We keep getting asked for a powered rail cart that carries press dies and steel coils between bays, so I want our own. We'd build about 30 a year to order, and each plant's maintenance crew has to keep it running. It carries 63 t, proof-loaded to 125 %. Loads stand on at least 2 m along by 1 m across, centred within 250 mm along and 75 mm across. The usable deck should be at least 5 by 2.2 m and no higher than 750 mm above the rail. The whole cart must stay within 6.2 by 2.8 m and 12 t empty, because the bay crane lifts it on. Keep it 25 mm off the floor, apart from what touches rails or cams.

The track is straight, level, indoors and up to 40 m long: standard 1,435 mm gauge, heads 70 wide and flush with the floor, inside grooves for 22 mm flanges. Two conductor rails lie 315 mm either side of the middle, up to 3 mm out of level. They and the left running rail carry 36 V three-phase, 20 kVA; the right running rail isn't part of the supply. Nobody may get a shock from the frame. Drive power is 7.5 kW, and the drive gear should be 380 V, which is what the plants' electricians stock.

Loaded, it should run at 15 to 25 m/min, make ten one-way trips an hour, and stop within half a metre, also when the power fails. The operator walks along with a wired control or uses a radio. It needs an emergency stop on each side, a warning to people nearby, and it must stop by itself at 40 mm high floor cams at the track ends. Wheels, drive and current contacts must be replaceable without cutting or welding.

**Design reasoning**

## What 63 t means at one wheel

With 10.8 t of cart, an even wheel load is 73.8 t × 9.81 / 4 = 181 kN. With the load 250 mm and 75 mm off centre, the worst wheel takes 0.307 × 618 + 26 = 216 kN. I size for that, and for 1.25 times it at proof load.

Rolling resistance, at 1.5 % of the weight, is 724 × 0.015 = 11 kN.

## Getting the girders below the deck

The 500 mm wheels with 22 mm flanges reach 522 mm above the rail.

| Frame | At the brief's limits | Result |
|---|---|---|
| Rolled beams above the wheels | A 750 deck leaves about 200 mm. Bending of 308 kN m per side needs four 200 mm wide-flange beams | Sags about 11 mm |
| Box girders, with wheels notched into their ends | 540 mm webs, deck at 650 | Sags about 1 mm |

The boxes win. Each has two 20 mm webs, a 20 mm top flange and a 25 mm bottom flange. With a 360 mm strip of deck that is about 9,330 cm³, so mid-span stress is 308 kN m / 9,330 cm³ = 33 MPa. Web splices lie 1,365 mm from the middle and bottom-flange splices 1,150 mm, staggered and away from the peak moment.

Cross beams stand every 700 mm under the loading area. One beam takes 35 % of a 2 m load, 216 kN, over the middle metre of a 1,210 mm span: 38 kN m. With 150 mm of deck the beam has 610 cm³, which gives 63 MPa.

## One drive for two wheels

Two geared motors need two brakes set alike and can pull the cart askew. I use one 7.5 kW brake motor and a three-stage reducer with two output ends, which keeps both front wheels in step.

- **Ratio:** 51/14 × 81/19 × 96/20 = 74.5. At 940 rpm the cart runs 19.8 m/min.
- **Torque:** 76 N m × 74.5 × 0.92 = 5,200 N m, or 21 kN at the treads. The reducer is rated 8,500 N m.
- **Start:** a soft starter set to 60 A should give about 1.2 times rated torque: 25 kN against 11 kN. If one wheel loses grip, the other coupling sees 6,240 N m; each is rated 7,100.
- **Brake:** 80 N m × 74.5 / 0.25 m = 24 kN. With rolling resistance that is 0.47 m/s², about 0.12 m from full speed. Springs apply it when power fails.

The motor's tail reaches 835 mm from the centre line and the girder's inner face is at 605, so both front left webs arch over it. That makes the weakest girder section: 160 mm of web remains above a 370 mm opening. Local bending is 216 kN × 185 mm / 400 cm³ = 100 MPa, plus about 10 from the girder's own bending. The arch also gives access to the brake.

## A live running rail under a safe frame

The left wheels stand on a phase. An insulating tyre that takes 7 MPa would need a contact 440 mm long on the 70 mm rail head to carry 216 kN, so the insulation sits where areas are large. Each wheel has its own short axle in two corner-shaped bearing boxes. Each box rests on laminate pads, at an average of (108 + 80) kN / 24,500 mm² = 7.7 MPa with the preload of the upper foot's two bolts; phenolic laminate bears well over 100. Laminate keys take side thrust, and the clamp plates sit on laminate too. A 4 mm disc and bushed bolts insulate each gear coupling, so no current crosses from rail to rail.

The axle is 110 mm at the wheel: 108 kN × 140 mm / 131 cm³ = 116 MPa before the keyway, in quenched and tempered 42CrMo4. A flange thrust of 22 kN, a tenth of the wheel load, shifts 20 kN from one bearing to the other and makes it 137 MPa. These are nominal stresses: fatigue at the keyway, the press fit and the journal's fillet, with the drive's torque added, isn't shown and has to be worked out before release.

Boring bearings straight into the frame would lose this insulation and need a very long machine. Instead sixteen welded pads are faced in one setting by a portable mill. Shims then true the axles, the reducer is shimmed to them, and the motor to the reducer.

## Taking 200 A from the floor

A 150 mm swinging arm turns 15° over the 40 mm of travel, so its shoe would have to rock that far and its nose would dip at a break in the rail. A vertical slide needs only 4.5° of rocking. Each of three brass shoes hangs on a square core in an acetal liner. The spring pushes with 1.9 N/mm × 60 mm = 114 N, plus the moving weight. The core drops 12 mm at most, so the nose of a new block, 23 mm up its lead-in, stays 11 mm over the next rail end, or 3 mm when rocked fully down.

Three 95 mm² leads run to a lockable 250 A fuse switch and a 20 kVA step-up transformer. The 380 V side is unearthed and watched by an insulation monitor in the stop chain. Control cables to both ends cross the beams in steel conduits, and rubber strips line the slots in the webs.

## Pieces at 30 carts a year

| Family | Material | Process and what it asks |
|---|---|---|
| Deck, webs, bottom flanges | S235 | Plasma-cut, bevelled where spliced; deck in four plates to suit the table |
| Skirts, 12 mm gussets, small plates | S235 | Laser-cut; corners cut back for welds |
| End plates, top flanges, pads, channels, posts | S235 | Sawn stock; pads carry facing stock |
| Wheels | 42CrMo4 | Sand cast with draft, machined, hardened, ground |
| Bearing boxes | Ductile iron | Sand cast; one symmetric pattern for eight places |
| Axles | 42CrMo4 | Turned, keyed, seats ground |
| Insulation | Phenolic laminate | Routed sheet, turned rod |
| Contact blocks | Brass C360 | Sawn and milled |
| Control box | DC01, S235 rim | Laser-cut, folded, seal-welded |

Motor, reducer, couplings, bearings, seals, transformer and switchgear are bought.

## Building it and getting back in

1. Weld the frame upside down on its deck plates, straighten it, face and drill the pads, paint, stencil the deck.
2. Lower motor and reducer through the deck hatch.
3. Raise the four assembled wheel sets from below, bolt and shim them, close the couplings.
4. Fit transformer, control box, collectors and switches; wire and test.

Motor and reducer leave through the hatch. The brake and fuse switch are behind bolted side covers. Wheel sets come out downward once the cart is lifted.

## Check against the brief

| Target | Verdict |
|---|---|
| 63 t, 125 % proof | Frame met by calculation: 110 MPa at the arch, 138 at proof, against 225 yield for 20 mm S235. Axle fatigue is open; proof load to be tested |
| Deck 5 × 2.2 m, up to 750 high | Met: 5.6 × 2.5 m at 650, with dies on feet set on bearers. The aerial stands 68 mm higher near the rear edge |
| 6.2 × 2.8 m overall | Met: 5.6 × 2.53 m with the hanging control cable |
| 12 t empty, lifted by crane | Mass met: 10.8 t allowed for. Four lifting pins lie under slots in the deck; the bending of pins and 20 mm gussets must be calculated before the first lift |
| 25 mm floor clearance | Met: 30 mm under the drive cradle |
| Track and flange grooves | Met: 22 mm flanges, 11 mm total side play |
| 7.5 kW, 380 V, from 20 kVA | Met when running: 18 A × 380 V × √3 = 12 kVA. Missed at the laden start, which takes about 40; the start on an inverter is to be tested |
| 15 to 25 m/min | Met: 19.8 |
| Stop within 0.5 m | About 0.12 m before motor inertia and brake delay; to be tested |
| Ten trips an hour | 20 minutes' running; heating to be tested |
| Rails 3 mm out of level | Met: 12 mm of drop when new, 4 with the block worn by 8 |
| No shock from the frame | Wheel sets, couplings and collectors insulated, 380 V side monitored; to be tested |
| Wired or radio control, warning | Met: a wired pendant, a radio receiver bought with its handset, which has the pendant's four buttons and stop, and a beacon with sounder at each end |
| Stop on each side | Met, but the right side has only one, at the rear |
| 40 mm end cams | Met: the lever swings 24° and trips at 15° |
| Service without cutting | Met: wheel sets, motor, reducer and contact blocks are all held by bolts |

Weak spots, and what must change where I can't accept them:

- Empty, the driven wheels grip with only about 8 kN, so the inverter must start the cart on a ramp, set with the full load on. Four seconds to full speed take 73.8 t × 0.083 m/s² + 11 = 17 kN laden, and under 3 kN empty.
- A laden start draws about 40 kVA for two seconds. I estimate the voltage sags 13 % before any drop in the rails. A 380 V frequency inverter must replace the soft starter: rated torque, 21 kN against 11, should then start the cart on about the running 12 kVA. The control box is full and stands between two gussets, so the inverter needs a box of its own, and the insulation monitor must be a type made for inverter circuits. Where that box goes, how it sheds its heat, and how the stop chain, the end switches and the brake act through the inverter have still to be worked out.
- The hatch takes its share of a spread load, not the foot of a die. The brief's loads stand on 2 × 1 m or more, and one that bears fully on the hatch's first rib is at least 2.9 m long. The rib then takes 618 kN / 2.9 m × 0.15 m = 32 kN, which gives 5.2 kN m / 133 cm³ = 39 MPa. A die on feet must stand on bearers, so DIE FEET ON BEARERS ONLY must be stencilled along both sides of the deck.
- With the fuse switch off, the shoes, their leads and the wheel sets stay at rail voltage. So a lockable three-pole isolator comes with each cart, 400 A for the supply's 20 kVA / (36 V × √3) = 321 A. The plant's electricians fit it beside the track, ahead of all three live rails. It must be in before a cart is first serviced, and locked off before anyone works on those parts.
- Towing needs a second person to hold the brake's release, which has no latch. That means reaching into a moving cart, so a spring-return cable must bring the release to a handle held while walking clear. The end of the brake's own handle moves 45 mm, against about 115 N. The cable's anchor, its way out of the service window and a grip that can be held for a whole tow have still to be worked out.

The inverter, with its box and monitor, the towing cable and the deck's stencil aren't in the model that follows yet, and I'm holding its release for them and for the axles' fatigue calculation.

design.py (build123d, millimetres) builds the pieces and their assembly, and ends with product, the parts list, where each made piece names the folder of its shop programs. Its other words: bodies: what moves as one, the first standing still; joins: how the copies of a body hold; joints: a tree, each at 0 in the pose drawn; holds_by: the pair that keeps a setting, or hand, or load; stops: copies that meet at the end of a range; couples: gears, screws, belts and cables; rolls: how it runs on the floor; springs: their two ends; cables: drawn only; order: each copy with the way it comes from, and how far; show: about six seconds of the product at work; along: threaded on before the wire is fixed; carries: the load of its use; yearly: how many are made in a year; spec: the ratings, loads, sizes and flows of such a product; drives: what moves each axis; tools: tool points with their payload; unit: two parts of one bought reducer or screw. Part 1 of 4:

FILE: design.py
"""Rail-powered transfer cart. x across, y along the rails, the drive end at -y.

Heights count from the rail head, which lies one flange height above the floor of the flange grooves, z = 0.
"""
import math

from build123d import *


# ---------------------------------------------------------------- track and main sizes
gauge, rail_head = 1435, 70                 # standard gauge, 50 kg/m rail
rail_x = (gauge + rail_head) / 2
conductor_x = 315
deck_w, deck_z = 2500, 650
deck_l, wheelbase = 5600, 4300
tread_d = 500
axle_y, axle_z = wheelbase / 2, tread_d / 2
wheel_x = 755
box_offset = 140                            # middle of a wheel to each of its bearings
payload_kg = 63000

# ---------------------------------------------------------------- frame
plate_t, rib_t = 20, 12
deck_pitch = deck_l / 4                     # four plates, each within the cutting table
deck_lip = 10
under_z = deck_z - plate_t
web_top = under_z - plate_t
side_x = deck_w / 2 - deck_lip
frame_y = deck_l / 2 - deck_lip - plate_t   # inner face of the end plates
fascia = (140, 60, 8)                       # channel: height, flange, wall
fascia_z = under_z - fascia[0]
inner_x, outer_x = wheel_x - box_offset, wheel_x + box_offset
bay_x = inner_x - plate_t / 2               # half the room between the girders
flank_x = outer_x + plate_t / 2             # outer face of the girders
pad_w, top_pad_t, back_pad_t = 120, 12, 30
top_pad_bar, back_pad_bar = 16, 35          # as welded on, before they are faced
pad_relief = 25                             # left out of the corner between the pads, for the cutter
girder_x0, girder_x1 = inner_x - pad_w / 2, outer_x + pad_w / 2
top_flange_x = 915
flange_splice, web_splice = 1150, 1365
weld_root = 4                               # the land between the 45 degree bevels of a butt weld
lobe_bevel = 4                              # of the seam between an end plate and its lobes
sole_z, sole_t, sole_x = 45, 25, 1110       # bottom flange: underside, thickness, outer edge
sole_top = sole_z + sole_t
box_face = 115                              # axle to the two feet of a bearing box
insulation_t, shim_t, leaf_t = 3, 3, 2
shim_pack = (leaf_t, shim_t)                # as built; the leaf is chosen to suit in steps of 0.1, and only this one is drawn
pack_t = sum(shim_pack)                     # also how far the motor can be set either way
box_set = 2                                 # how far a bearing box can be set either way
pad_z = axle_z + box_face + insulation_t + pack_t
seat_z = pad_z + top_pad_t
seat_top = seat_z + plate_t
seat_w = 440
back_y = axle_y - box_face - insulation_t - pack_t
notch_y = back_y - back_pad_t
wheel_slot_w = 2 * box_offset - pad_w
lobe = (460, 535, 990, 1060)                # corners of a lobe under the end plate, from the middle outward
skirt_y, skirt_foot, skirt_angle = 1850, 1080, 21
skirt_slope = math.radians(skirt_angle)
skirt_h = (fascia_z - sole_top - rib_t * math.sin(skirt_slope)) / math.cos(skirt_slope)
snipe = 35                                  # corner cut that clears a weld
rib_ys = [k * deck_pitch / 2 for k in range(-2, 3)]
end_beam_y = 2460
beam_ys = [*rib_ys, 1930]
diaphragm_ys = [-skirt_y + rib_t / 2, *rib_ys, skirt_y - rib_t / 2]
overhang_ys = (end_beam_y, axle_y)
beam_w, beam_z = 150, 440                   # welded I-beams: flange width, underside
stringer_xs, knee_w = (-300, 0, 300), 260
conduit_d, conduit_wall, conduit_x, conduit_z = 42.4, 2.6, 530, 525
conduit_hole_d = 46
cable_slot, lead_slot = (460, 56), (200, 56)
arch_w, arch_z = 370, 450                   # over the motor's tail
service_window, service_s = (330, 360), 210             # its size, and its middle up the skirt
service_lap, service_t, service_bolt_pitch = (30, 15), 3, (360, 260)
lift_d, lift_x, lift_z = 60, 1110, 410
sling_slot, sling_x, sling_bar_d = (210, 100), 1065, 30
stiffener_x = 1050
hatch_x, hatch_gap, hatch_corner = 600, 7, 20
hatch_y, hatch_l = -(end_beam_y + deck_pitch) / 2, end_beam_y - deck_pitch
hatch_screw_xs, hatch_screw_in = (-450, 0, 450), 45
hatch_rib_t, hatch_rib_pitch, hatch_ribs = 25, 150, 5
hatch_rib_depths = [(380, 130), (500, 80), (girder_x0 - 5, 80)]     # x, depth: the ribs run out to the ledges, over the conduit
hatch_seal, hatch_plug_l = (10, 15), 16     # the strip's free thickness and its height
antenna_y = 2740

# ---------------------------------------------------------------- drive cradle
post = (180, 70, 9)                         # channel: width, flange, wall
post_back_y = -end_beam_y - plate_t / 2
post_front_y = post_back_y - post[1]
cradle_t, cradle_x, cradle_wing_x, cradle_wing_y = 15, 410, 600, -1920
cradle_back_y = -deck_pitch + post[1]
bar_h, bar_z, bar_x0, bar_x1 = 80, 265, -830, 460
foot_x, foot_ys = 160, (-130, 400)          # reducer's foot bolts, from its output shaft
rail_w, rail_l, rail_y = 80, 1000, -1835    # they carry the reducer's torque back to the rear posts
reducer_stop = (70, 55, 12)                 # on the front end of each rail: foot, height, top
motor_pad_w, motor_pad_l = 60, 450
motor_bolt_xs, motor_bolt_y = (-390, -520), 190
motor_plate_t, motor_slot_w, motor_shim_l = 15, 19, 80
drain_d, drain_y = 160, -2340               # in the cradle, under the reducer's drain plug
tip_hole_d = 26                             # in the cradle, under each bolt of reducer and motor plate
live_gap = 25                               # from a bare shoe to the cradle
air_slot, air_slot_x = (260, 140), 780
guard_r, guard_t, guard_flange = 66, 3, 32
guard_l, guard_foot_l, guard_notch_h = 188, 115, 65
lead_d, clip_z, clip_reach = 20, 340, 22    # the three collector leads and their clips
clip_offsets = (-67, -12, 43)               # from the middle of a post
bond_at = (235, -1690)                      # the frame's earth screw

# ---------------------------------------------------------------- wheel set
wheel_w, flange_h, flange_t, flange_tip = 130, 22, 22, 18
flange_r, rail_z = tread_d / 2 + flange_h, flange_h
hub_r, rim_r, web_t, wheel_draft, wheel_fillet = 92, 203, 60, 8, 12
clamp_hole_d, clamp_circle_r = 8.5, 150     # the lathe can't swing the wheel, so the mill holds it by these
seat_d, seat_press, collar_d = 110, 0.09, 120               # H7/s6
wheel_bearing = (100, 180, 46)              # 22220: bore, outside, width
journal_fit, hub_fit = 0.02, 0.08           # m5 for bearings and jaw hubs; H7/t6 for the gear couplings, whose hubs are shrunk on
ring_fit = 0.02                             # H7 for the outer rings
axle_fillet = 12                            # from the wheel seat down to the outer journal
lock_nut = (100, 130, 18)                   # KMK 20, M100 x 2
thread_pitch, relief_d, relief_w = 2, 96.5, 4.15
bearing_in = box_offset - wheel_bearing[2] / 2
bearing_out = box_offset + wheel_bearing[2] / 2
axle_end = bearing_out + lock_nut[2] + 3
neck_d, neck_end, stub_d = 90, 210, 85      # seal track and coupling seat of a drive axle
coupling_x, coupling_gap, coupling_hub_l = 420, 5, 120
stub_end = wheel_x - coupling_x - coupling_gap
wheel_key = (28, 16, 100, 10)               # DIN 6885 A: width, height, length, depth in the shaft
stub_key = (22, 14, 110, 9)
motor_key = (14, 9, 45, 5.5)
input_key = (10, 8, 45, 5)
box_w, box_r, wing_l, wing_t, box_corner = 100, 120, 200, 28, 85
box_bolt_at, box_bolt_side = 166, 25
bolt_seat_at = 125                          # where the milled seat begins: its step keeps off the clamp plate at every setting
foot_key, foot_key_at = (140, 20, 20), 65   # length, width, height; its middle from the axle
key_in_box, key_press = 6, 0.08             # it is driven into the box's foot
key_play, key_run = 0.2, 8                  # how much wider the pad's groove is, and how much longer at each end
key_clear = 1.5                             # from the key to the groove's floor with the leaf out, since laminate sheet varies in thickness
key_bed = (foot_key[0] - key_press, foot_key[1] - key_press)
key_in_pad = foot_key[2] - key_in_box - insulation_t - pack_t + box_set + key_clear
key_groove = (foot_key[0] + 2 * key_run, foot_key[1] + key_play)
cast_stock, cast_draft = 3, 1.5
box_seal, cover_seal = (120, 150, 12), (90, 110, 12)        # DIN 3760: shaft, bore, width
seal_floor, lip_d = -42, 124
bush_d, bush_bore, bush_hole_d = 26, 21, 26.5
clamp_l, clamp_t = 2 * (wing_l - box_bolt_at), 12           # the steel plate under each pair of bolts
cover_d, cover_t, cover_recess_d, cover_floor = 228, 10, 160, -2
cover_spigot_d, cover_spigot_l = wheel_bearing[1] - 0.1, (box_w - wheel_bearing[2]) / 2 - 0.2
cover_boss_d, cover_boss_h = 124, 16
cover_bolt_r, cover_bolts, cover_bolt_start = 103, 6, 15
nipple_r, nipple_angle = 72, 225            # toward the box's open corner
insulating_pad_size = (300, 110)
packing_hole_d = 20 + 2 * box_set           # round the M20 bolts, ISO 273 coarse
reducer_foot, reducer_hole_d = (600, 70), 24

# ---------------------------------------------------------------- reducer, motor and couplings
stages = [(6, 14, 51), (3.5, 19, 81), (2.5, 20, 96)]        # module, pinion, wheel; from the output back
gear_faces = [(-86, 19), (23, 86), (-85, -40)]
shaft_offsets = [sum(m * (a + b) / 2 for m, a, b in stages[:k]) for k in range(4)]
shaft_ratios = [math.prod(-b / a for _, a, b in stages[:k]) for k in range(4)]
case_w, case_wall, case_r, case_back = 200, 10, 175, 590
split_w, split_t, foot_w = 260, 15, 380
case_bearings = [(90, 140, 37), (55, 100, 25), (40, 80, 23), (40, 80, 23)]
boss_xs = [140, 115, 115, 115]
motor_y = -axle_y + shaft_offsets[3]
jaw_x, jaw_gap, jaw_hub_l, jaw_d = -196, 28, 56, 105
input_d, motor_shaft_d, motor_shaft_l = 38, 48, 110         # IEC frame 160M
motor_x = jaw_x - jaw_gap / 2 - motor_shaft_l               # the shaft's shoulder
motor_height, motor_foot_t, motor_foot_y, motor_foot_zs = 160, 20, 127, (-108, -318)
motor_bearing, motor_bearing_zs = (50, 110, 27), (-31.5, -358.5)
stator_d, rotor_d, core_z0, core_z1 = 260, 179, -290, -100
brake_z, brake_d = -380, 190
release_z, release_r, release_l, release_d, release_angle = brake_z - 50, 185, 140, 10, 8      # the brake's hand release
release_dip, release_tip_l = 25, 33         # its end dips toward the middle of the service window
handle_d, handle_l, handle_thread = 22, 160, 15
motor_kw, motor_rpm, drive_efficiency, pull_out_factor = 7.5, 940, 0.92, 2.5
axle_torque = round(9550 * motor_kw / motor_rpm * abs(shaft_ratios[3]) * drive_efficiency, -2)
axle_speed = round(6 * motor_rpm / abs(shaft_ratios[3]))
coupling_d, coupling_flange_t, coupling_bolt_r, coupling_bolts = 240, 20, 103, 8
coupling_disc_t, coupling_bush = 4, (18, 30, 3)             # the insulation between the flanges; the bushes' shank, head and head's thickness
coupling_bush_l = coupling_flange_t - 0.5   # the shank ends short of the disc, so that the bolts clamp the flanges on it
fitted_bolt = (13, 57.5, 80)                # DIN 609 M12: the shank's diameter and length, and the whole length

# ---------------------------------------------------------------- collectors
collector_xs = (-rail_x, -conductor_x, conductor_x)
collector_w, collector_z0, collector_z1, collector_plate_t = 160, 145, 355, 10
collector_h, collector_mid = collector_z1 - collector_z0, (collector_z0 + collector_z1) / 2
collector_bolt_pitch = (116, 150)
core_w, core_play, core_foot_z, core_top_z, core_chamfer = 50, 0.2, 75, 292, 6
collector_plate_y = post_front_y - plate_t
collector_y = collector_plate_y - 2 * collector_plate_t - core_w / 2 - core_play
shell_t, shell_bend_r, shell_w, shell_depth, cap_t = 3, 3, 74, 62, 5
shell_h = collector_h - cap_t
liner_w, liner_depth, liner_top_t, liner_corner_r = shell_w - 2 * shell_t - 0.6, shell_depth - shell_t, 20, 8.5
spring_d, spring_wire, spring_coils, spring_free, spring_z0 = 23, 2.5, 24, 190, 200
spring_z1 = collector_z0 + shell_h - liner_top_t
spring_hole_d = 25
core_drop, core_lift = 12, 28                                                           # the core's travel, with a new block on the rail
stop_pin_d, stop_pin_z, stop_pin_depth = 10, 180, 14
stop_pin_l, stop_pin_press, stop_slot_depth = 20, 0.02, 7
shoe_w, block_t, shoe_t, cheek_t = 80, 25, 5, 8
shoe_l, lead_in_h, lead_in_angle = 200, 23, 20
lead_in_l = lead_in_h / math.tan(math.radians(lead_in_angle))
shoe_bolt_pitch = (48, 84)
pivot_z, pivot_d, tongue_w, tongue_z, cheek_play, cheek_w = 50, 12, 20, 32, 0.5, 44
shoe_pin_float = 0.4
shoe_pin_grip = tongue_w + 2 * (cheek_play + cheek_t) + 2 * shoe_pin_float
shoe_rock = 4.5
lug_t, lug_notch = 5, (9, 27.5)
lug_root, lug_l, lug_angle = (24, 0, 9), 42, 45     # where the barrel leaves the palm, its length, and how steeply it rises

# ---------------------------------------------------------------- electrics
beacon_x, beacon_y, beacon_flange_d, beacon_screw_r = -415, 2690, 150, 65
beacon_bracket_t, grommet_d = 8, 20
switch_size, switch_x, switch_z = (100, 90, 80), -530, 78
switch_screws = [(-35, -15), (35, 28)]
switch_bracket_size, switch_bracket_shift = (250, 66), (70, 7)
rear_switch_x, hanger_size, hanger_shift = 470, (540, 110), 232     # at the rear end, where its cam need not pass under the cart
lever_at = (-switch_size[0] / 2, 0, switch_size[2] / 2)
lever_l, lever_trail, lever_swing = 75, 45, 60          # it trips at 15 degrees, on a floor cam 30 to 50 high
stop_y, stop_z = 2620, under_z - fascia[0] / 2          # emergency stops in the side channels, front left and rear right
stop_window_d, stop_recess = 50, 22                     # only the head stands out of the channel, 2 inside the deck's edge
stop_plate_size = (100, fascia[0] - 2 * fascia[2], 3)
operator_hole_d, operator_neck = 22.5, 15               # IEC 60947-5-1, 22 mm, for panels of 1 to 6
pendant_at, pendant_angle, pendant_size = (-1025, -2200), 115, (200, 60, 40)
transformer_at, transformer_bolt_pitch, coil_pitch, core_stack = (355, -1710), (240, 360), 140, 110
transformer_case, transformer_wall, skid_t = (204, 450, 390), 2, 10
fuse_y, fuse_z, fuse_size, fuse_screw_pitch, pole_pitch = motor_y, 315, (250, 184, 100), (200, 110), 55
lead_zs = [fuse_z + s * (fuse_size[0] / 2 + 3.5 * lead_d) for s in (1, -1)]     # where the leads cross the right girder, to the fuse switch and from it
cabinet_y, cabinet_z = -1050, 270
cabinet_w, cabinet_h, cabinet_depth, cabinet_t, cabinet_r = 560, 320, 150, 2, 2
rim_w, rim_t, rim_opening = 616, 5, (552, 280)
cabinet_screw_pitch, lid_screw_pitch = (524, 260), (592, 240)
lid_lip, gasket_t, gasket_squeeze = 16, 4, 1.2
gland_v, gland_pitch, gland_plate_size = 120, 44, (470, 60, 5)
glands = {"antenna": 16, "rear beacon": 16, "rear limit": 16, "rear stop": 16, "front stop": 16, "front limit": 16, "front beacon": 16, "motor": 25, "brake": 16, "supply": 25}
gland_us = {name: (k - (len(glands) - 1) / 2) * gland_pitch for k, name in enumerate(glands)}
panel_size, panel_v, standoff_l, standoff_pitch = (504, 220), -28, 12, (480, 206)
din_l, din_h, din_vs, din_screw_u, end_clamp_w = 500, 7.5, (-76, 35), 200, 5
lid_v, lid_us = 105, {"Reset button": -190, "Stop button": -130, "Selector": -70, "Pendant gland": 200}
contact_size, switch_shaft = (40, 45), 6
# The devices on each DIN rail, side by side from din_start: width, height, depth
din_rows = [{"Control transformer": (90, 90, 100), "Control fuse": (35, 90, 70), "Secondary fuse": (17.5, 90, 70), "Insulation monitor": (22.5, 90, 100), "Phase monitor": (17.5, 90, 70),
             "Brake fuse": (35, 90, 70), "Brake contactor": (17.5, 90, 70), "Brake rectifier": (22.5, 90, 60), "Soft starter": (45, 90, 110), "Reverse contactor": (45, 90, 90),
             "Forward contactor": (45, 90, 90), "Main contactor": (45, 90, 90), "Motor breaker": (45, 90, 95)},
            {"Radio receiver": (80, 50, 75), "Terminal strip": (353, 50, 75), "Main switch": (54, 50, 85)}]
din_start = -244
# name: row, place along the rail, width, height, depth; an end clamp stands behind the control transformer
switchgear = {name: (row, din_start + sum(w for w, *_ in list(devices.values())[:k]) + end_clamp_w * (row == 0 < k) + size[0] / 2, *size)
              for row, devices in enumerate(din_rows) for k, (name, size) in enumerate(devices.items())}

# ---------------------------------------------------------------- standard fasteners
clearance = {4: 4.5, 5: 5.5, 6: 6.6, 8: 9, 10: 11, 12: 13.5, 16: 17.5, 20: 22}
coarse_pitch = {4: 0.7, 5: 0.8, 6: 1, 8: 1.25, 10: 1.5, 12: 1.75, 16: 2, 20: 2.5}
hexagons = {8: (13, 5.3), 10: (16, 6.4), 12: (18, 7.5), 16: (24, 10), 20: (30, 12.5)}       # ISO 4017: across flats, head
washers = {8: (8.4, 16, 1.6), 12: (13, 24, 2.5), 16: (17, 30, 3), 20: (21, 37, 3)}          # ISO 7089
spring_washers = {8: (8.1, 14.8, 2), 10: (10.2, 18.1, 2.2)}                                 # DIN 127
disc_washer, thick_washer = (21, 45, 6), (13, 30, 6)                                        # DIN 6796 M20 as tightened, drawn plain, simplified; DIN 7349 M12
countersink_d = 26.9                        # ISO 10642 M12
LOW = (Align.CENTER, Align.CENTER, Align.MIN)
HIGH = (Align.CENTER, Align.CENTER, Align.MAX)


# ================================================================ sketches and features that many pieces share
def outline(*corners):
    """A closed sketch through corners (x, y), or (x, y, radius) where the corner is rounded."""
    with BuildSketch() as sketch:
        Polygon(*[c[:2] for c in corners], align=None)
        for x, y, radius in (c for c in corners if len(c) == 3):
            fillet(sketch.vertices().sort_by_distance((x, y, 0))[0], radius)
    return sketch.sketch


def section(*corners):
    """Half the section of a round piece, as corners (radius, z), ready to revolve about Z."""
    return Plane.XZ * outline(*corners)


def both_sides(corners):
    """The right half of an outline, and its mirror image on the way back."""
    return [*corners, *[(-c[0], *c[1:]) for c in reversed(corners)]]


def grid(pitch):
    return [(sx * pitch[0] / 2, sy * pitch[1] / 2) for sy in (-1, 1) for sx in (-1, 1)]


def polar(radius, angle):
    return radius * math.cos(math.radians(angle)), radius * math.sin(math.radians(angle))


def circle_of(radius, count, start=0):
    return [polar(radius, start + 360 * k / count) for k in range(count)]


def ring(bore, outside, z0, z1):
    return section((bore / 2, z0), (outside / 2, z0), (outside / 2, z1), (bore / 2, z1))


def drill_point(d):
    return d / 2 / math.tan(math.radians(59))


def blind_hole(d, depth):
    """What a drill takes out, down from z = 0, with its point."""
    with BuildPart() as part:
        revolve(section((0, 0), (d / 2, 0), (d / 2, -depth), (0, -depth - drill_point(d))), Axis.Z)
    return part.part


def key_seat(key, shaft_d, z):
    """The round-ended seat of a parallel key on the +X side of a shaft, sketched on its floor."""
    with BuildSketch(Plane.YZ.offset(shaft_d / 2 - key[3])) as sketch:
        with Locations((0, z)):
            SlotOverall(key[2], key[0], rotation=90)
    return sketch.sketch


def keyway_depth(key, shaft_d):
    """From the axis to the floor of the hub's keyway."""
    return shaft_d / 2 - key[3] + key[1] + 0.4


def keyed_bore(key, shaft_d):
    with BuildSketch() as sketch:
        Circle(shaft_d / 2)
        Rectangle(keyway_depth(key, shaft_d), key[0], align=(Align.MIN, Align.CENTER))
    return sketch.sketch


def teeth(module, count, phase=0.0, backlash=0.6):
    """A gear's outline; each flank is an arc through the involute's root, pitch and tip points."""
    pitch_r, pressure = module * count / 2, math.radians(20)

    def half_angle(r):
        roll = math.acos(min(1, pitch_r * math.cos(pressure) / r))
        return math.degrees(math.pi / 2 / count - backlash / 2 / pitch_r + math.tan(pressure) - pressure - math.tan(roll) + roll)

    radii = (pitch_r - 1.25 * module, pitch_r, pitch_r + module)
    flanks = [[polar(r, phase + 360 * k / count + side * half_angle(r)) for r in radii[::-side]] for k in range(count) for side in (-1, 1)]
    edges = [edge for a, b in zip(flanks, flanks[1:] + flanks[:1]) for edge in (Edge.make_three_point_arc(*a), Edge.make_line(a[2], b[0]))]
    return Face(Wire(edges))


def flat_bar(w, t, length):
    """A sawn flat: its length along X, lying on z = 0."""
    with BuildPart() as part:
        Box(length, w, t, align=LOW)
    return part.part


def channel(w, flange, wall, length):
    """A sawn channel along Z, its back on y = 0."""
    with BuildPart() as part:
        extrude(outline(*both_sides([(w / 2, 0), (w / 2, flange), (w / 2 - wall, flange), (w / 2 - wall, wall)])), length)
    return part.part


def drilled_plate(shape, t, *holes):
    """A sketch extruded by t, with through holes: (diameter, places) for each size."""
    with BuildPart() as part:
        extrude(shape, t)
        for d, places in holes:
            with Locations(*places):
                Hole(d / 2)
    return part.part


def oblong(x, y, radius=0):
    with BuildSketch() as sketch:
        RectangleRounded(x, y, radius) if radius else Rectangle(x, y)
    return sketch.sketch


# ================================================================ deck
def deck_blank(shape):
    """The edge toward +Y is bevelled and welded from below; the seam is then gouged, welded and ground flush from above."""
    with BuildPart() as part:
        extrude(shape, plate_t)
        chamfer(part.edges().filter_by(Axis.X).group_by(Axis.Y)[-1].group_by(Axis.Z)[0], (plate_t - weld_root) / 2)
    return part.part


def sling_slots(end):
    """A sling rises through each from the lifting pin below."""
    with BuildSketch() as sketch:
        with Locations(*[(s * sling_x, end * (skirt_y + sling_slot[1] / 2 - 1.5 * deck_pitch)) for s in (-1, 1)]):
            RectangleRounded(*sling_slot, 20)
    return sketch.sketch


def make_deck_plate():
    return deck_blank(oblong(deck_w, deck_pitch))


def make_front_deck_plate():
    """Open over the drive."""
    with BuildPart() as part:
        edge = deck_pitch / 2
        add(deck_blank(outline(*both_sides([(deck_w / 2, -edge), (deck_w / 2, edge), (hatch_x, edge), (hatch_x, edge - hatch_l, hatch_corner)]))))
        extrude(sling_slots(-1), plate_t, mode=Mode.SUBTRACT)
    return part.part


antenna_hole = (0, antenna_y - 1.5 * deck_pitch)


def make_rear_deck_plate():
    with BuildPart() as part:
        Box(deck_w, deck_pitch, plate_t, align=LOW)
        extrude(sling_slots(1), plate_t, mode=Mode.SUBTRACT)
        with Locations(antenna_hole):
            Hole(16 / 2)    # M16 x 1.5
    return part.part


hatch_screws = [(x, s * (hatch_l / 2 - hatch_screw_in)) for s in (-1, 1) for x in hatch_screw_xs]
hatch_eyes = [(s * hatch_screw_xs[-1], s * hatch_rib_pitch / 2) for s in (-1, 1)]
hatch_rib_ys = [hatch_y + (k - (hatch_ribs - 1) / 2) * hatch_rib_pitch for k in range(hatch_ribs)]


def hatch_outline(gap):
    """The deck's opening, less a gap all round."""
    x, y = hatch_x - gap, hatch_l / 2 - gap
    return outline(*both_sides([(x, -y, hatch_corner - gap), (x, y)]))


def make_hatch_cover():
    with BuildPart() as part:
        extrude(hatch_outline(hatch_gap), plate_t)
        with Locations(*[(x, y, plate_t) for x, y in hatch_screws]):
            CounterSinkHole(clearance[12] / 2, countersink_d / 2, counter_sink_angle=90)
        with Locations(*hatch_eyes):
            Hole(16 / 2)    # M16, for eye bolts to lift it by; plugged in service
    return part.part


def make_hatch_rib():
    """Its top edge on y = 0."""
    with BuildPart() as part:
        extrude(outline(*both_sides([*[(x, -depth) for x, depth in hatch_rib_depths], (hatch_rib_depths[-1][0], 0)])), hatch_rib_t)
    return part.part


def make_hatch_seal():
    """Sponge strip round the hatch's edge, at its free thickness. It is drawn endless."""
    with BuildPart() as part:
        extrude(hatch_outline(hatch_gap - hatch_seal[0]), hatch_seal[1])
        extrude(hatch_outline(hatch_gap), hatch_seal[1], mode=Mode.SUBTRACT)
    return part.part


def make_end_plate():
    return flat_bar(fascia[0], plate_t, 2 * side_x)


def make_end_lobe():
    """Guards a wheel, welded edge to edge under the end plate; its two tabs cover the ends of the bearing pads."""
    tabs = [corner for x in (inner_x, outer_x) for corner in ((x - pad_w / 2, seat_z), (x - pad_w / 2, pad_z), (x + pad_w / 2, pad_z), (x + pad_w / 2, seat_z))]
    with BuildPart() as part:
        extrude(outline((lobe[0], fascia_z), (lobe[1], seat_z), *tabs, (lobe[2], seat_z), (lobe[3], fascia_z)), plate_t)
        chamfer(part.edges().filter_by(Axis.X).group_by(Axis.Y)[-1], lobe_bevel)
    return part.part


stop_hole = (0, 0, frame_y - stop_y)


def make_side_channel():
    with BuildPart() as part:
        add(channel(*fascia, 2 * frame_y))
        with Locations(Plane(stop_hole, z_dir=(0, -1, 0))):
            Hole(stop_window_d / 2, fascia[2])
    return part.part


def make_stop_plate():
    """Welded between the channel's flanges, behind its window; thin enough for the emergency stop to clamp."""
    return drilled_plate(oblong(*stop_plate_size[:2]), stop_plate_size[2], (operator_hole_d, [(0, 0)]))


# ================================================================ box girders
def make_top_flange():
    """One length from end plate to end plate."""
    return flat_bar(top_flange_x - girder_x0, plate_t, 2 * frame_y)


def splice_plate(shape, t, ends):
    """Its two ends, which run along that axis, are bevelled from both faces for K butt welds."""
    with BuildPart() as part:
        extrude(shape, t)
        chamfer(part.edges().filter_by(ends), (t - weld_root) / 2)
    return part.part


end_web_corners = [(notch_y, sole_top), (notch_y, seat_top), (frame_y, seat_top), (frame_y, web_top), (web_splice, web_top), (web_splice, sole_top)]
stop_cable_hole = (stop_y, stop_z)


def end_web(*arch):
    """Notched for the wheel's bearing box; the notch's corner is relieved for the seat plate's edge."""
    with BuildSketch() as sketch:
        add(outline(*end_web_corners, *arch))
        with Locations((notch_y, seat_top)):
            Circle(6, mode=Mode.SUBTRACT)
    return sketch.sketch


def make_end_web():
    return drilled_plate(end_web(), plate_t, (grommet_d, [stop_cable_hole]))


def make_motor_web():
    """Both front left webs arch over the motor's tail, so that its brake is reached and its cowl drawn off from the side."""
    y0, y1 = -motor_y - arch_w / 2, -motor_y + arch_w / 2
    return drilled_plate(end_web((y0, sole_top), (y0, arch_z, 120), (y1, arch_z, 120), (y1, sole_top)), plate_t, (grommet_d, [stop_cable_hole]))


def make_lead_web():
    """The leads of the fuse switch cross the right girder here."""
    with BuildPart() as part:
        with BuildSketch():
            add(end_web())
            with Locations(*[(-fuse_y, z) for z in lead_zs]):
                SlotOverall(*lead_slot, mode=Mode.SUBTRACT)
        extrude(amount=plate_t)
    return part.part


middle_web_corners = both_sides([(web_splice, sole_top), (web_splice, web_top)])


def make_middle_web():
    return splice_plate(outline(*middle_web_corners), plate_t, Axis.Y)


def make_slotted_web():
    """The cables of the control box cross the left girder here."""
    with BuildPart() as part:
        add(make_middle_web())
        with BuildSketch():
            with Locations((cabinet_y, cabinet_z + gland_v)):
                SlotOverall(*cable_slot)
        extrude(amount=plate_t, mode=Mode.SUBTRACT)
    return part.part


def make_middle_flange():
    """Carries the girder's tension across mid-span without a seam."""
    return splice_plate(outline((girder_x0, -flange_splice), (sole_x, -flange_splice), (sole_x, flange_splice), (girder_x0, flange_splice)), sole_t, Axis.X)


def make_bottom_flange():
    """Its slot drains the girder and, at the front left, lets air in to the motor's fan."""
    slot_y, x0, x1 = axle_y - flange_r - 10, wheel_x - wheel_slot_w / 2, wheel_x + wheel_slot_w / 2
    with BuildPart() as part:
        extrude(outline((girder_x0, flange_splice), (sole_x, flange_splice), (sole_x, skirt_y + 15), (girder_x1, notch_y), (x1, notch_y), (x1, slot_y, 20), (x0, slot_y, 20), (x0, notch_y),
                        (girder_x0, notch_y)), sole_t)
        with BuildSketch():
            with Locations((air_slot_x, -motor_y)):
                SlotOverall(*air_slot, rotation=90)
        extrude(amount=sole_t, mode=Mode.SUBTRACT)
    return part.part


def diaphragm_outline(height):
    x = box_offset - plate_t / 2
    return outline(*both_sides([(x - 15, 0), (x, 15), (x, height - 15), (x - 15, height)]))


def make_diaphragm():
    """Its cut corners clear the flange welds and vent the girder."""
    with BuildPart() as part:
        extrude(diaphragm_outline(web_top - sole_top), rib_t)
    return part.part


def make_short_diaphragm():
    with BuildPart() as part:
        extrude(diaphragm_outline(web_top - seat_top), rib_t)
    return part.part


seat_bolts = [(s * box_offset + t * box_bolt_side, box_bolt_at) for s in (-1, 1) for t in (-1, 1)]


def make_seat_plate():
    """Closes the girder over the wheel, which rises through its slot. Origin over the wheel's middle."""
    inner, outer = notch_y - axle_y, frame_y - axle_y
    with BuildPart() as part:
        extrude(outline(*both_sides([(wheel_slot_w / 2, 255, 20), (wheel_slot_w / 2, inner), (seat_w / 2, inner), (seat_w / 2, outer)])), plate_t)
        with Locations(*seat_bolts):
            Hole(20 / 2)    # M20
    return part.part


# Once the frame is welded and straightened, its sixteen pads are faced, grooved and drilled in one setting, flat and square within 0.1 over each pair of boxes.
# The frame is too long for the machining centre, so a portable mill is clamped to it and set by laser
top_pad_l, back_pad_l = frame_y - back_y - pad_relief, seat_z - sole_z
top_pad_axle, back_pad_axle = axle_y - frame_y + top_pad_l / 2, axle_z - sole_z - back_pad_l / 2      # the axle, from the middle of each pad
top_pad_holes = [(top_pad_axle + box_bolt_at, s * box_bolt_side) for s in (-1, 1)]
back_pad_holes = [(back_pad_axle - box_bolt_at, s * box_bolt_side) for s in (-1, 1)]
top_pad_key, back_pad_key = top_pad_axle + foot_key_at, back_pad_axle - foot_key_at
back_pad_step = back_pad_l / 2 - top_pad_t - pad_relief


def make_top_pad():
    """Its face on z = 0, X toward the cart's end."""
    with BuildPart() as part:
        add(drilled_plate(oblong(top_pad_l, pad_w), top_pad_t, (clearance[20], top_pad_holes)))
        with BuildSketch():
            with Locations((top_pad_key, 0)):
                SlotOverall(*key_groove)
        extrude(amount=key_in_pad, mode=Mode.SUBTRACT)
    return part.part


def make_back_pad():
    """Its back on z = 0, X up; faced up to a step under the seat plate."""
    with BuildPart() as part:
        add(drilled_plate(oblong(back_pad_l, pad_w), back_pad_bar, (20, back_pad_holes)))    # M20
        with Locations((back_pad_step, 0, back_pad_t)):
            Box(back_pad_l, pad_w, back_pad_bar, align=(Align.MAX, Align.CENTER, Align.MIN), mode=Mode.SUBTRACT)
        with BuildSketch(Plane.XY.offset(back_pad_t)):
            with Locations((back_pad_key, 0)):
                SlotOverall(*key_groove)
        extrude(amount=-key_in_pad, mode=Mode.SUBTRACT)
    return part.part


# ================================================================ skirts and gussets
def skirt_inside(z):
    return skirt_foot - rib_t / math.cos(skirt_slope) + (z - sole_top) * math.tan(skirt_slope)


gusset_head = [(side_x - fascia[1], fascia_z), (side_x - fascia[1], under_z), (flank_x + snipe, under_z), (flank_x, under_z - snipe)]
gusset_corners = [(flank_x, sole_top), (skirt_inside(sole_top), sole_top), (skirt_inside(fascia_z), fascia_z), *gusset_head]


def make_skirt_gusset():
    with BuildPart() as part:
        extrude(outline(*gusset_corners), rib_t)
    return part.part


def make_end_gusset():
    with BuildPart() as part:
        extrude(outline(*gusset_corners), plate_t)
        with Locations((lift_x, lift_z)):
            Hole(lift_d / 2 + 1)
    return part.part


def make_overhang_gusset():
    with BuildPart() as part:
        extrude(outline((flank_x, seat_top), (wheel_x + seat_w / 2, seat_top), (side_x - 20, fascia_z - 6), (side_x - 20, fascia_z), *gusset_head), rib_t)
    return part.part


def make_stiffener():
    """Backs the outer bearing pad at axle height."""
    with BuildPart() as part:
        extrude(outline((flank_x, skirt_y), (stiffener_x, skirt_y), (stiffener_x, skirt_y + 20), (girder_x1, notch_y), (flank_x, notch_y)), rib_t)
    return part.part


skirt_corners = both_sides([(skirt_y / 2, 0), (skirt_y / 2, skirt_h)])


def make_skirt():
    with BuildPart() as part:
        extrude(outline(*skirt_corners), rib_t)
    return part.part


def service_at(side):
    """The middle of the service window in a front skirt."""
    return -side * (motor_y + skirt_y / 2), service_s


def service_bolts(side):
    return [(service_at(side)[0] + x, service_s + y) for x, y in grid(service_bolt_pitch)]


def front_skirt(side):
    """Its window leads to the brake on the left, and to the fuse switch on the right."""
    with BuildPart() as part:
        with BuildSketch():
            add(outline(*skirt_corners))
            with Locations(service_at(side)):
                RectangleRounded(*service_window, 20, mode=Mode.SUBTRACT)
        extrude(amount=rib_t)
        with Locations(*service_bolts(side)):
            Hole(8 / 2)    # M8
    return part.part


def make_service_skirt():
    return front_skirt(1)


def make_window_skirt():
    """The control box sits recessed behind its second window."""
    with BuildPart() as part:
        add(front_skirt(-1))
        with BuildSketch():
            with Locations((cabinet_y + skirt_y / 2, (cabinet_z - sole_top) / math.cos(skirt_slope))):
                RectangleRounded(640, 372, 10)
        extrude(amount=rib_t, mode=Mode.SUBTRACT)
    return part.part


def make_service_cover():
    return drilled_plate(oblong(*[size + 2 * lap for size, lap in zip(service_window, service_lap)], 10), service_t, (clearance[8], grid(service_bolt_pitch)))


def make_sling_bar():
    """Keeps a sling that leans up to 45 degrees off the edge of its slot."""
    with BuildPart() as part:
        Cylinder(sling_bar_d / 2, sling_slot[0])
    return part.part


lift_pin_profile = [(lift_d / 2 - 1, -plate_t), (lift_d / 2, -plate_t + 1), (lift_d / 2, 0), (36, 0), (36, 10), (lift_d / 2, 16), (lift_d / 2, 54), (44, 68), (44, 78), (42, 80)]


def make_lifting_pin():
    with BuildPart() as part:
        revolve(section((0, -plate_t), *lift_pin_profile, (0, lift_pin_profile[-1][1])), Axis.Z)
    return part.part


# ================================================================ cross beams
def make_beam_top_flange():
    return flat_bar(beam_w, plate_t, 2 * girder_x0)


hatch_flange_holes = [(x, hatch_screw_in) for x in hatch_screw_xs]


def make_hatch_flange():
    return drilled_plate(oblong(2 * girder_x0, beam_w), plate_t, (12, hatch_flange_holes))    # M12


def make_beam_bottom_flange():
    return flat_bar(beam_w, plate_t, 2 * bay_x)


def beam_web(bottom):
    corners = both_sides([(bay_x, bottom), (bay_x, web_top - 15), (bay_x - 15, web_top)])
    return drilled_plate(outline(*corners), plate_t, (conduit_hole_d, [(-conduit_x, conduit_z + (conduit_hole_d - conduit_d) / 2)]))


def make_beam_web():
    return beam_web(beam_z + plate_t)


def make_end_beam_web():
    return beam_web(fascia_z)


def stringer(pitch):
    """Stiffens the deck from one cross beam to the next; notched for their top flanges."""
    end, notch = (pitch - plate_t) / 2, (pitch - beam_w) / 2 - 8
    with BuildPart() as part:
        extrude(outline(*both_sides([(end, fascia_z), (end, web_top - 15), (end - 15, web_top), (notch, web_top), (notch, under_z)])), plate_t)
    return part.part


def make_stringer():
    return stringer(deck_pitch / 2)


def make_short_stringer():
    return stringer(end_beam_y - beam_ys[-1])


def make_knee():
    """Ties the foot of a girder to the cross beam above it."""
    with BuildPart() as part:
        extrude(outline((bay_x - 15, sole_top), (bay_x, sole_top + 15), (bay_x, beam_z), (bay_x - knee_w, beam_z), (bay_x - knee_w, beam_z - 20), (girder_x0 + 10, sole_top)), plate_t)
    return part.part


front_conduit_l, rear_conduit_l = hatch_l + 60, end_beam_y + deck_pitch / 2 + 60


def conduit(length):
    with BuildPart() as part:
        revolve(ring(conduit_d - 2 * conduit_wall, conduit_d, 0, length), Axis.Z)
    return part.part


def make_front_conduit():
    return conduit(front_conduit_l)


def make_rear_conduit():
    return conduit(rear_conduit_l)


# ================================================================ drive cradle
front_post_l, rear_post_l = web_top - sole_z, beam_z - sole_z


clip_holes = [(-x, 0, clip_z - sole_z) for x in clip_offsets]


def make_front_post():
    with BuildPart() as part:
        add(channel(*post, front_post_l))
        with Locations(*[Plane(p, z_dir=(0, -1, 0)) for p in clip_holes]):
            Hole(6 / 2, post[2])    # M6
    return part.part


def make_rear_post():
    return channel(*post, rear_post_l)


transformer_bolts = [(transformer_at[0] + x, transformer_at[1] + y) for x, y in grid(transformer_bolt_pitch)]
guard_holes = [(guard_foot_l / 2 + x, y) for x, y in grid((65, 2 * (guard_r + guard_t + 19)))]
cradle_screws = [*[(motor_x + x, motor_y + y) for x, y in guard_holes], bond_at]


def make_cradle():
    """Hangs from the four posts; its wings lap under the girders and carry motor and transformer. Inside the front posts it is cut back from the live shoes.
    It is open under the tapped holes of rails and pads, so that the taps run out and no bolt bottoms on a thin pack of shims."""
    x0, x1, back = conductor_x - shoe_w / 2 - live_gap, conductor_x + shoe_w / 2 + live_gap, round(collector_y + shoe_l / 2 + live_gap)
    corners = both_sides([(x0, post_front_y), (x0, back, 15), (x1, back, 15), (x1, post_front_y),
                          (cradle_x, post_front_y), (cradle_x, cradle_wing_y, 30), (cradle_wing_x, cradle_wing_y), (cradle_wing_x, cradle_back_y)])
    tips = [*[(s * foot_x, y - axle_y) for s in (-1, 1) for y in foot_ys], *[(x, motor_y + y) for x, y in motor_bolts]]
    return drilled_plate(outline(*corners), cradle_t, (drain_d, [(0, drain_y)]), (tip_hole_d, tips), (12, transformer_bolts), (8, cradle_screws))    # M12, M8


foot_mid = sum(foot_ys) / 2
reducer_rail_holes = [(y - axle_y - rail_y, 0) for y in foot_ys]
motor_pad_holes = [(s * motor_bolt_y, 0) for s in (-1, 1)]


def make_reducer_rail():
    return drilled_plate(oblong(rail_l, rail_w), sole_t, (20, reducer_rail_holes))    # M20


def make_reducer_stop():
    """Fences the reducer's foot on its rail; its inner edge on x = 0."""
    foot, height, top = reducer_stop
    with BuildPart() as part:
        extrude(outline((0, 0), (foot, 0), (foot, top), (top, height), (0, height)), rib_t)
    return part.part


def reducer_packing(t):
    """Slides in under a foot with the bolts only slackened, and sets the reducer to the height of the drive axles."""
    with BuildPart() as part:
        with BuildSketch():
            Rectangle(*reducer_foot)
            with Locations(*[(y - foot_mid, reducer_foot[1] / 2) for y in foot_ys]):
                SlotCenterToCenter(reducer_foot[1], reducer_hole_d, rotation=90, mode=Mode.SUBTRACT)
        extrude(amount=t)
    return part.part


def make_reducer_shim():
    return reducer_packing(shim_t)


def make_reducer_leaf():
    return reducer_packing(leaf_t)


def make_motor_pad():
    return drilled_plate(oblong(motor_pad_l, motor_pad_w), sole_t, (16, motor_pad_holes))    # M16


motor_feet = [(motor_x + z, s * motor_foot_y) for z in motor_foot_zs for s in (-1, 1)]
motor_bolts = [(x, s * motor_bolt_y) for x in motor_bolt_xs for s in (-1, 1)]


def make_motor_plate():
    """Goes in with the motor; its ears stand clear of the fins, so that a socket reaches their bolts, and slide on them toward the reducer's shaft."""
    x0, x1, x2, tongue, ear = motor_feet[-1][0] - 35, motor_bolt_xs[1] - 30, motor_bolt_xs[0] + 30, motor_foot_y + 35, motor_pad_l / 2
    with BuildPart() as part:
        extrude(outline((x0, -tongue), (x1, -tongue, 10), (x1, -ear), (x2, -ear), (x2, ear), (x1, ear), (x1, tongue, 10), (x0, tongue)), motor_plate_t)
        with BuildSketch():
            with Locations(*motor_bolts):
                SlotOverall(motor_slot_w + 2 * pack_t, motor_slot_w, rotation=90)
        extrude(amount=motor_plate_t, mode=Mode.SUBTRACT)
        with Locations(*[Location((x, y, 0), (180, 0, 0)) for x, y in motor_feet]):
            CounterSinkHole(clearance[12] / 2, countersink_d / 2, counter_sink_angle=90)
    return part.part


def horseshoe(t):
    """Slides in under an ear of the motor plate with the bolt only slackened, and sets the motor to the height of the reducer's input shaft."""
    with BuildPart() as part:
        with BuildSketch():
            RectangleRounded(motor_pad_w, motor_shim_l, 3)
            with Locations((-motor_pad_w / 2, 0)):
                SlotCenterToCenter(motor_pad_w, motor_slot_w, mode=Mode.SUBTRACT)
        extrude(amount=t)
    return part.part


def make_motor_shim():
    return horseshoe(shim_t)


def make_motor_leaf():
    return horseshoe(leaf_t)


guard_h = axle_z - sole_z


def make_coupling_guard():
    """A hood over the motor's coupling, along X from the motor; its legs are notched over the reducer's rail."""
    r, t, foot = guard_r, guard_t, guard_r + guard_t + guard_flange
    with BuildPart() as part:
        with BuildSketch(Plane.YZ):
            add(outline((r, guard_h), (r, 0, 2 * t), (foot, 0), (foot, t), (r + t, t, t), (r + t, guard_h)))
            mirror(about=Plane.YZ)
            with BuildLine():
                ThreePointArc((r + t, guard_h), (0, guard_h + r + t), (-r - t, guard_h))
                ThreePointArc((r, guard_h), (0, guard_h + r), (-r, guard_h))
                for side in (-1, 1):
                    Line((side * r, guard_h), (side * (r + t), guard_h))
            make_face()
        extrude(amount=guard_l)
        with Locations((guard_foot_l, 0, 0)):
            Box(guard_l, 2 * foot, guard_notch_h, align=(Align.MIN, Align.CENTER, Align.MIN), mode=Mode.SUBTRACT)
        with Locations(*guard_holes):
            Hole(clearance[8] / 2)
    return part.part


def make_cross_bar():
    return flat_bar(bar_h, plate_t, bar_x1 - bar_x0)


# ================================================================ wheel set
def wheel_corners(stock=0):
    """The wheel's recesses, hub to rim on the flange side and rim to hub on the other, run out through the machining stock."""
    face, web = wheel_w / 2 + stock, web_t / 2
    lean = wheel_draft * stock / (wheel_w / 2 - web)
    inner = [(hub_r - lean, -face), (hub_r + wheel_draft, -web, wheel_fillet), (rim_r - wheel_draft, -web, wheel_fillet), (rim_r + lean, -face)]
    return inner, [(c[0], -c[1], *c[2:]) for c in reversed(inner)]


tread_profile = [(flange_r, flange_tip - wheel_w / 2 - 2), (flange_r - 2, flange_tip - wheel_w / 2), (tread_d / 2 + 3, flange_t - wheel_w / 2),
                 (tread_d / 2, flange_t - wheel_w / 2 + 3), (tread_d / 2, wheel_w / 2 - 3)]
clamp_holes = circle_of(clamp_circle_r, 6, 30)


def make_wheel():
    face, bore = wheel_w / 2, seat_d / 2
    flange_side, outer_side = wheel_corners()
    with BuildPart() as part:
        revolve(section((bore, 2 - face), (bore + 2, -face), *flange_side, (flange_r - 2, -face), (flange_r, 2 - face), *tread_profile,
                        (tread_d / 2 - 3, face), *outer_side, (bore + 2, face), (bore, face - 2)), Axis.Z)
        Box(keyway_depth(wheel_key, seat_d), wheel_key[0], wheel_w, align=(Align.MIN, Align.CENTER, Align.CENTER), mode=Mode.SUBTRACT)
        with Locations(*clamp_holes):
            Hole(clamp_hole_d / 2)
    return part.part


def axle_half(way, driven=False):
    """Corners (radius, z) from the collar's face out to one end: way 1 toward the wheel seat, -1 toward the cart's middle."""
    journal, thread, seat = (wheel_bearing[0] + journal_fit) / 2, lock_nut[0] / 2, (seat_d + seat_press) / 2
    start = [(seat, -wheel_w / 2), (seat, wheel_w / 2 - 5), (seat - 1, wheel_w / 2 - 2), (journal, wheel_w / 2 + 2, axle_fillet)] if way > 0 else \
            [(collar_d / 2, wheel_w / 2), (collar_d / 2, bearing_in - 3), (collar_d / 2 - 1, bearing_in), (journal, bearing_in)]
    groove, hub_seat = bearing_out - 1, (stub_d + hub_fit) / 2
    nut = [(journal, groove), (relief_d / 2, groove), (relief_d / 2, groove + relief_w), (thread, groove + relief_w), (thread, axle_end - 1.5), (thread - 1.5, axle_end)]
    stub = [(neck_d / 2, axle_end), (neck_d / 2, neck_end - 3), (neck_d / 2 - 1, neck_end), (hub_seat, neck_end), (hub_seat, stub_end - 1.5), (hub_seat - 1.5, stub_end)]
    return start + nut + stub * driven


def axle_section(driven):
    outer, inner = axle_half(1), [(r, -z) for r, z in reversed(axle_half(-1, driven))]
    return section((0, inner[0][1]), *inner, *outer, (0, axle_end))


stub_key_z = -(neck_end + stub_end) / 2


def make_idler_axle():
    with BuildPart() as part:
        revolve(axle_section(False), Axis.Z)
        extrude(key_seat(wheel_key, seat_d, 0), wheel_key[1], mode=Mode.SUBTRACT)
    return part.part


def make_drive_axle():
    with BuildPart() as part:
        revolve(axle_section(True), Axis.Z)
        extrude(key_seat(wheel_key, seat_d, 0), wheel_key[1], mode=Mode.SUBTRACT)
        extrude(key_seat(stub_key, stub_d, stub_key_z), stub_key[1], mode=Mode.SUBTRACT)
    return part.part


spacer_l, spacer_bore, spacer_relief = bearing_in - wheel_w / 2, wheel_bearing[0] + 0.1, (3, 8)


def make_spacer():
    """Between wheel and outer bearing; the seal runs on it, and its bore is relieved for the axle's fillet."""
    r, bore = collar_d / 2, spacer_bore / 2
    with BuildPart() as part:
        revolve(section((bore, spacer_relief[1]), (bore + spacer_relief[0], 0), (r, 0), (r, spacer_l - 3), (r - 1, spacer_l), (bore + 1, spacer_l), (bore, spacer_l - 1)), Axis.Z)
    return part.part


def box_outline(inset):
    """Two feet at right angles and the round body between them, with stock on the feet."""
    foot, inside, end, r = box_face + cast_stock + 1 - inset, box_face - wing_t - cast_stock - 1 + inset, inset - wing_l - 1, box_r + 1 - inset
    root, corner = -math.sqrt(r ** 2 - inside ** 2), box_corner - cast_stock - inset / 2
    with BuildSketch() as sketch:
        with BuildLine():
            Polyline((inside, root), (inside, end), (foot, end), (foot, corner), (corner, foot), (end, foot), (end, inside), (root, inside))
            ThreePointArc((root, inside), polar(r, 225), (inside, root))
        make_face()
        fillet([sketch.vertices().sort_by_distance(p)[0] for p in ((root, inside, 0), (inside, root, 0))], 12 + inset)
    return sketch.sketch


def make_box_casting():
    """The corner bearing box as cast, before its bore: parted in the middle, with draft both ways."""
    half = box_w / 2 + cast_stock
    face = box_outline(half * math.tan(math.radians(cast_draft)))
    with BuildPart() as part:
        loft([Pos(0, 0, -half) * face, box_outline(0), Pos(0, 0, half) * face], ruled=True)
    return part.part


ring_seat_r = (wheel_bearing[1] + ring_fit) / 2
box_bore = [(lip_d / 2, -box_w / 2), (lip_d / 2, seal_floor), (box_seal[1] / 2, seal_floor), (box_seal[1] / 2, -wheel_bearing[2] / 2 - 1), (box_seal[1] / 2 + 1, -wheel_bearing[2] / 2),
            (ring_seat_r, -wheel_bearing[2] / 2), (ring_seat_r, box_w / 2 - 1), (ring_seat_r + 1, box_w / 2)]
cover_holes = circle_of(cover_bolt_r, cover_bolts, cover_bolt_start)
cover_thread_l, cover_hole_l = 18, 24
box_feet = [Location(), Location(Plane((0, 0, 0), (0, 1, 0), (0, 0, -1)))]      # the second foot is the first, turned about the diagonal

box_clamp_seats = [foot * Location(Plane((box_face - wing_t, -box_bolt_at, 0), (0, 1, 0), (-1, 0, 0))) for foot in box_feet]
clamp_bolts = [(0, s * box_bolt_side) for s in (-1, 1)]
box_bolt_seats = [seat * Pos(*p) for seat in box_clamp_seats for p in clamp_bolts]
box_key_seats = [foot * Location(Plane((box_face - key_in_box, -foot_key_at, 0), (0, 1, 0), (1, 0, 0))) for foot in box_feet]
bush_slot = (bush_hole_d + 2 * box_set, bush_hole_d)


def make_bearing_box():
    """Symmetric about its diagonal, so that one casting serves all eight places. Each foot is slotted, to slide on its bolts, together with its key, when the other is shimmed."""
    with BuildPart() as part:
        add(make_box_casting())
        with Locations((box_face, box_face, 0)):
            Box(3 * wing_l, 3 * wing_l, box_w, align=(Align.MAX, Align.MAX, Align.CENTER), mode=Mode.INTERSECT)
        with Locations(*[foot * Pos(box_face - wing_t, -bolt_seat_at) for foot in box_feet]):
            Box(20, wing_l, box_w, align=(Align.MAX, Align.MAX, Align.CENTER), mode=Mode.SUBTRACT)
        revolve(section((0, -box_w / 2), *box_bore, (0, box_w / 2)), Axis.Z, mode=Mode.SUBTRACT)
        with BuildSketch(*box_bolt_seats):
            SlotOverall(*bush_slot)
        extrude(amount=-wing_t, mode=Mode.SUBTRACT)
        with BuildSketch(*box_key_seats):
            SlotOverall(*key_bed)
        extrude(amount=key_in_box, mode=Mode.SUBTRACT)
        with Locations(*[(x, y, box_w / 2) for x, y in cover_holes]):
            Cylinder(10 / 2, cover_thread_l, align=HIGH, mode=Mode.SUBTRACT)    # M10
            add(blind_hole(10 - coarse_pitch[10], cover_hole_l), mode=Mode.SUBTRACT)
    return part.part


cover_rim = [(cover_recess_d / 2, cover_floor), (cover_recess_d / 2, -cover_spigot_l), (cover_spigot_d / 2 - 1, -cover_spigot_l), (cover_spigot_d / 2, 1 - cover_spigot_l),
             (cover_spigot_d / 2, 0), (cover_d / 2, 0), (cover_d / 2, cover_t - 1), (cover_d / 2 - 1, cover_t)]
nipple_at = polar(nipple_r, nipple_angle)


def cover(middle):
    with BuildPart() as part:
        revolve(section(*cover_rim, *middle), Axis.Z)
        with Locations(*cover_holes):
            Hole(clearance[10] / 2)
        with Locations(nipple_at):
            Hole(8 / 2)    # M8 x 1
    return part.part


def make_blind_cover():
    return cover([(0, cover_t), (0, cover_floor)])


seal_cover_middle = [(cover_boss_d / 2, cover_t), (cover_boss_d / 2, cover_boss_h), (cover_seal[1] / 2 + 1, cover_boss_h), (cover_seal[1] / 2, cover_boss_h - 1),
                     (cover_seal[1] / 2, cover_boss_h - cover_seal[2]), (neck_d / 2 + 2, cover_boss_h - cover_seal[2]), (neck_d / 2 + 2, cover_floor)]


def make_seal_cover():
    """The drive axle leaves through it."""
    return cover(seal_cover_middle)


insulating_pad_shift = wing_l + 5 - insulating_pad_size[0] / 2
insulating_pad_holes = [(insulating_pad_shift - box_bolt_at, s * box_bolt_side) for s in (-1, 1)]
key_window_at, key_window = insulating_pad_shift - foot_key_at, (foot_key[0] + 0.5, foot_key[1] + 0.5)


def box_packing(t):
    """Lies between a foot and its pad; the key passes through it and takes it along when the box is set."""
    with BuildPart() as part:
        add(drilled_plate(oblong(*insulating_pad_size), t, (packing_hole_d, insulating_pad_holes)))
        with BuildSketch():
            with Locations((key_window_at, 0)):
                SlotOverall(*key_window)
        extrude(amount=t, mode=Mode.SUBTRACT)
    return part.part


def make_insulating_pad():
    return box_packing(insulation_t)


def make_box_shim():
    """Over a box it levels the wheel; behind it, it squares the axle to the track."""
    return box_packing(shim_t)


def make_box_leaf():
    return box_packing(leaf_t)


def make_foot_key():
    """Of laminate, so that it locates the box along the axle and takes the flange's thrust without bridging the insulation."""
    with BuildPart() as part:
        with BuildSketch():
            SlotOverall(*foot_key[:2])
        extrude(amount=foot_key[2])
    return part.part


bush_l = wing_t + insulation_t - 0.5


def make_insulating_bush():
    """Lines the slot and reaches into the clamp's insulator; it carries no load."""
    with BuildPart() as part:
        revolve(section((bush_bore / 2, 0), (bush_d / 2 - 0.5, 0), (bush_d / 2, 0.5), (bush_d / 2, bush_l), (bush_bore / 2, bush_l)), Axis.Z)
    return part.part


def make_clamp_insulator():
    return drilled_plate(oblong(clamp_l, insulating_pad_size[1]), insulation_t, (bush_hole_d, clamp_bolts))


def make_clamp_plate():
    """Bridges both slots of a foot, and spreads the 80 kN of its two bolts over 5480 mm2 of laminate on iron: 14.6 MPa."""
    return drilled_plate(oblong(clamp_l, box_w, 2), clamp_t, (clearance[20], clamp_bolts))


# ================================================================ collectors
collector_bolts = grid(collector_bolt_pitch)
stop_slot_at, stop_slot = stop_pin_z + (core_lift - core_drop) / 2 - collector_mid, (core_drop + core_lift + stop_pin_d, stop_pin_d + 1)


def make_collector_plate():
    return drilled_plate(oblong(collector_w, collector_h, 3), collector_plate_t, (8, collector_bolts))    # M8


def make_insulating_sheet():
    """The core slides on it. The core's pin stops at both ends of its slot, whose floor keeps the live pin off the frame."""
    with BuildPart() as part:
        extrude(oblong(collector_w, collector_h, 3), collector_plate_t)
        with Locations(*collector_bolts):
            Hole(clearance[8] / 2)
        with BuildSketch(Plane.XY.offset(collector_plate_t)):
            with Locations((0, stop_slot_at)):
                SlotOverall(*stop_slot, rotation=90)
        extrude(amount=-stop_slot_depth, mode=Mode.SUBTRACT)
    return part.part


def hat(half, depth, flange, t, r):
    """The section of a bent hat: crown on y = 0, flanges of half-width flange turned outward at y = depth."""
    return outline(*both_sides([(half, 0, r + t), (half, depth - t, r), (flange, depth - t), (flange, depth), (half - t, depth, r + t), (half - t, t, r)]))


def make_collector_shell():
    """Crown on z = 0, its length along Y, from the collector's middle."""
    with BuildPart() as part:
        extrude(Plane.XZ.offset(collector_h / 2) * hat(shell_w / 2, shell_depth, collector_w / 2, shell_t, shell_bend_r), -shell_h)
        with Locations(*collector_bolts):
            Hole(clearance[8] / 2)
    return part.part


def make_shell_cap():
    return drilled_plate(oblong(shell_w, shell_depth, 3), cap_t, (clearance[5], [(0, 0)]))


pocket_w, pocket_l = core_w + 2 * core_play, shell_h - liner_top_t
liner_screw_z, liner_pilot = shell_depth / 2 - shell_t, (3.7, 14)


def make_liner():
    """Guides the core and keeps it and its spring off the shell. Back on z = 0, open end on y = 0."""
    half, edge = liner_w / 2, shell_bend_r
    with BuildPart() as part:
        extrude(Plane.XZ * outline(*both_sides([(half - edge, 0), (half, edge), (half, liner_depth)])), -shell_h)
        extrude(Pos(0, 0, liner_depth) * outline(*both_sides([(pocket_w / 2, 0), (pocket_w / 2, pocket_l, liner_corner_r)])), -pocket_w, mode=Mode.SUBTRACT)
        with Locations(Plane((0, shell_h, liner_screw_z), z_dir=(0, 1, 0))):
            add(blind_hole(*liner_pilot), mode=Mode.SUBTRACT)
    return part.part


def make_collector_core():
    """Origin on the rail head; the shoe's cheeks straddle its tongue."""
    with BuildPart() as part:
        extrude(Plane.XZ * outline(*both_sides([(tongue_w / 2, tongue_z), (tongue_w / 2, core_foot_z), (core_w / 2, core_foot_z), (core_w / 2, core_top_z)])), core_w / 2, both=True)
        chamfer(part.edges().filter_by(Axis.Y).group_by(Axis.Z)[1].filter_by(lambda edge: abs(edge.center().X) > tongue_w), core_chamfer)
        with Locations((0, 0, spring_z0)):
            Cylinder(spring_hole_d / 2, core_top_z - spring_z0, align=LOW, mode=Mode.SUBTRACT)
        with Locations(Plane.YZ * Pos(0, pivot_z)):
            Hole(pivot_d / 2)
        with Locations(Plane((0, core_w / 2, stop_pin_z), z_dir=(0, 1, 0))):
            add(blind_hole(stop_pin_d - stop_pin_press, stop_pin_depth + 2), mode=Mode.SUBTRACT)
    return part.part


def make_collector_spring():
    with BuildPart() as part:
        revolve(ring(spring_d - 2 * spring_wire, spring_d, 0, spring_z1 - spring_z0), Axis.Z)
    return part.part


shoe_bolts = grid(shoe_bolt_pitch)
cheek_h = pivot_z - block_t - shoe_t
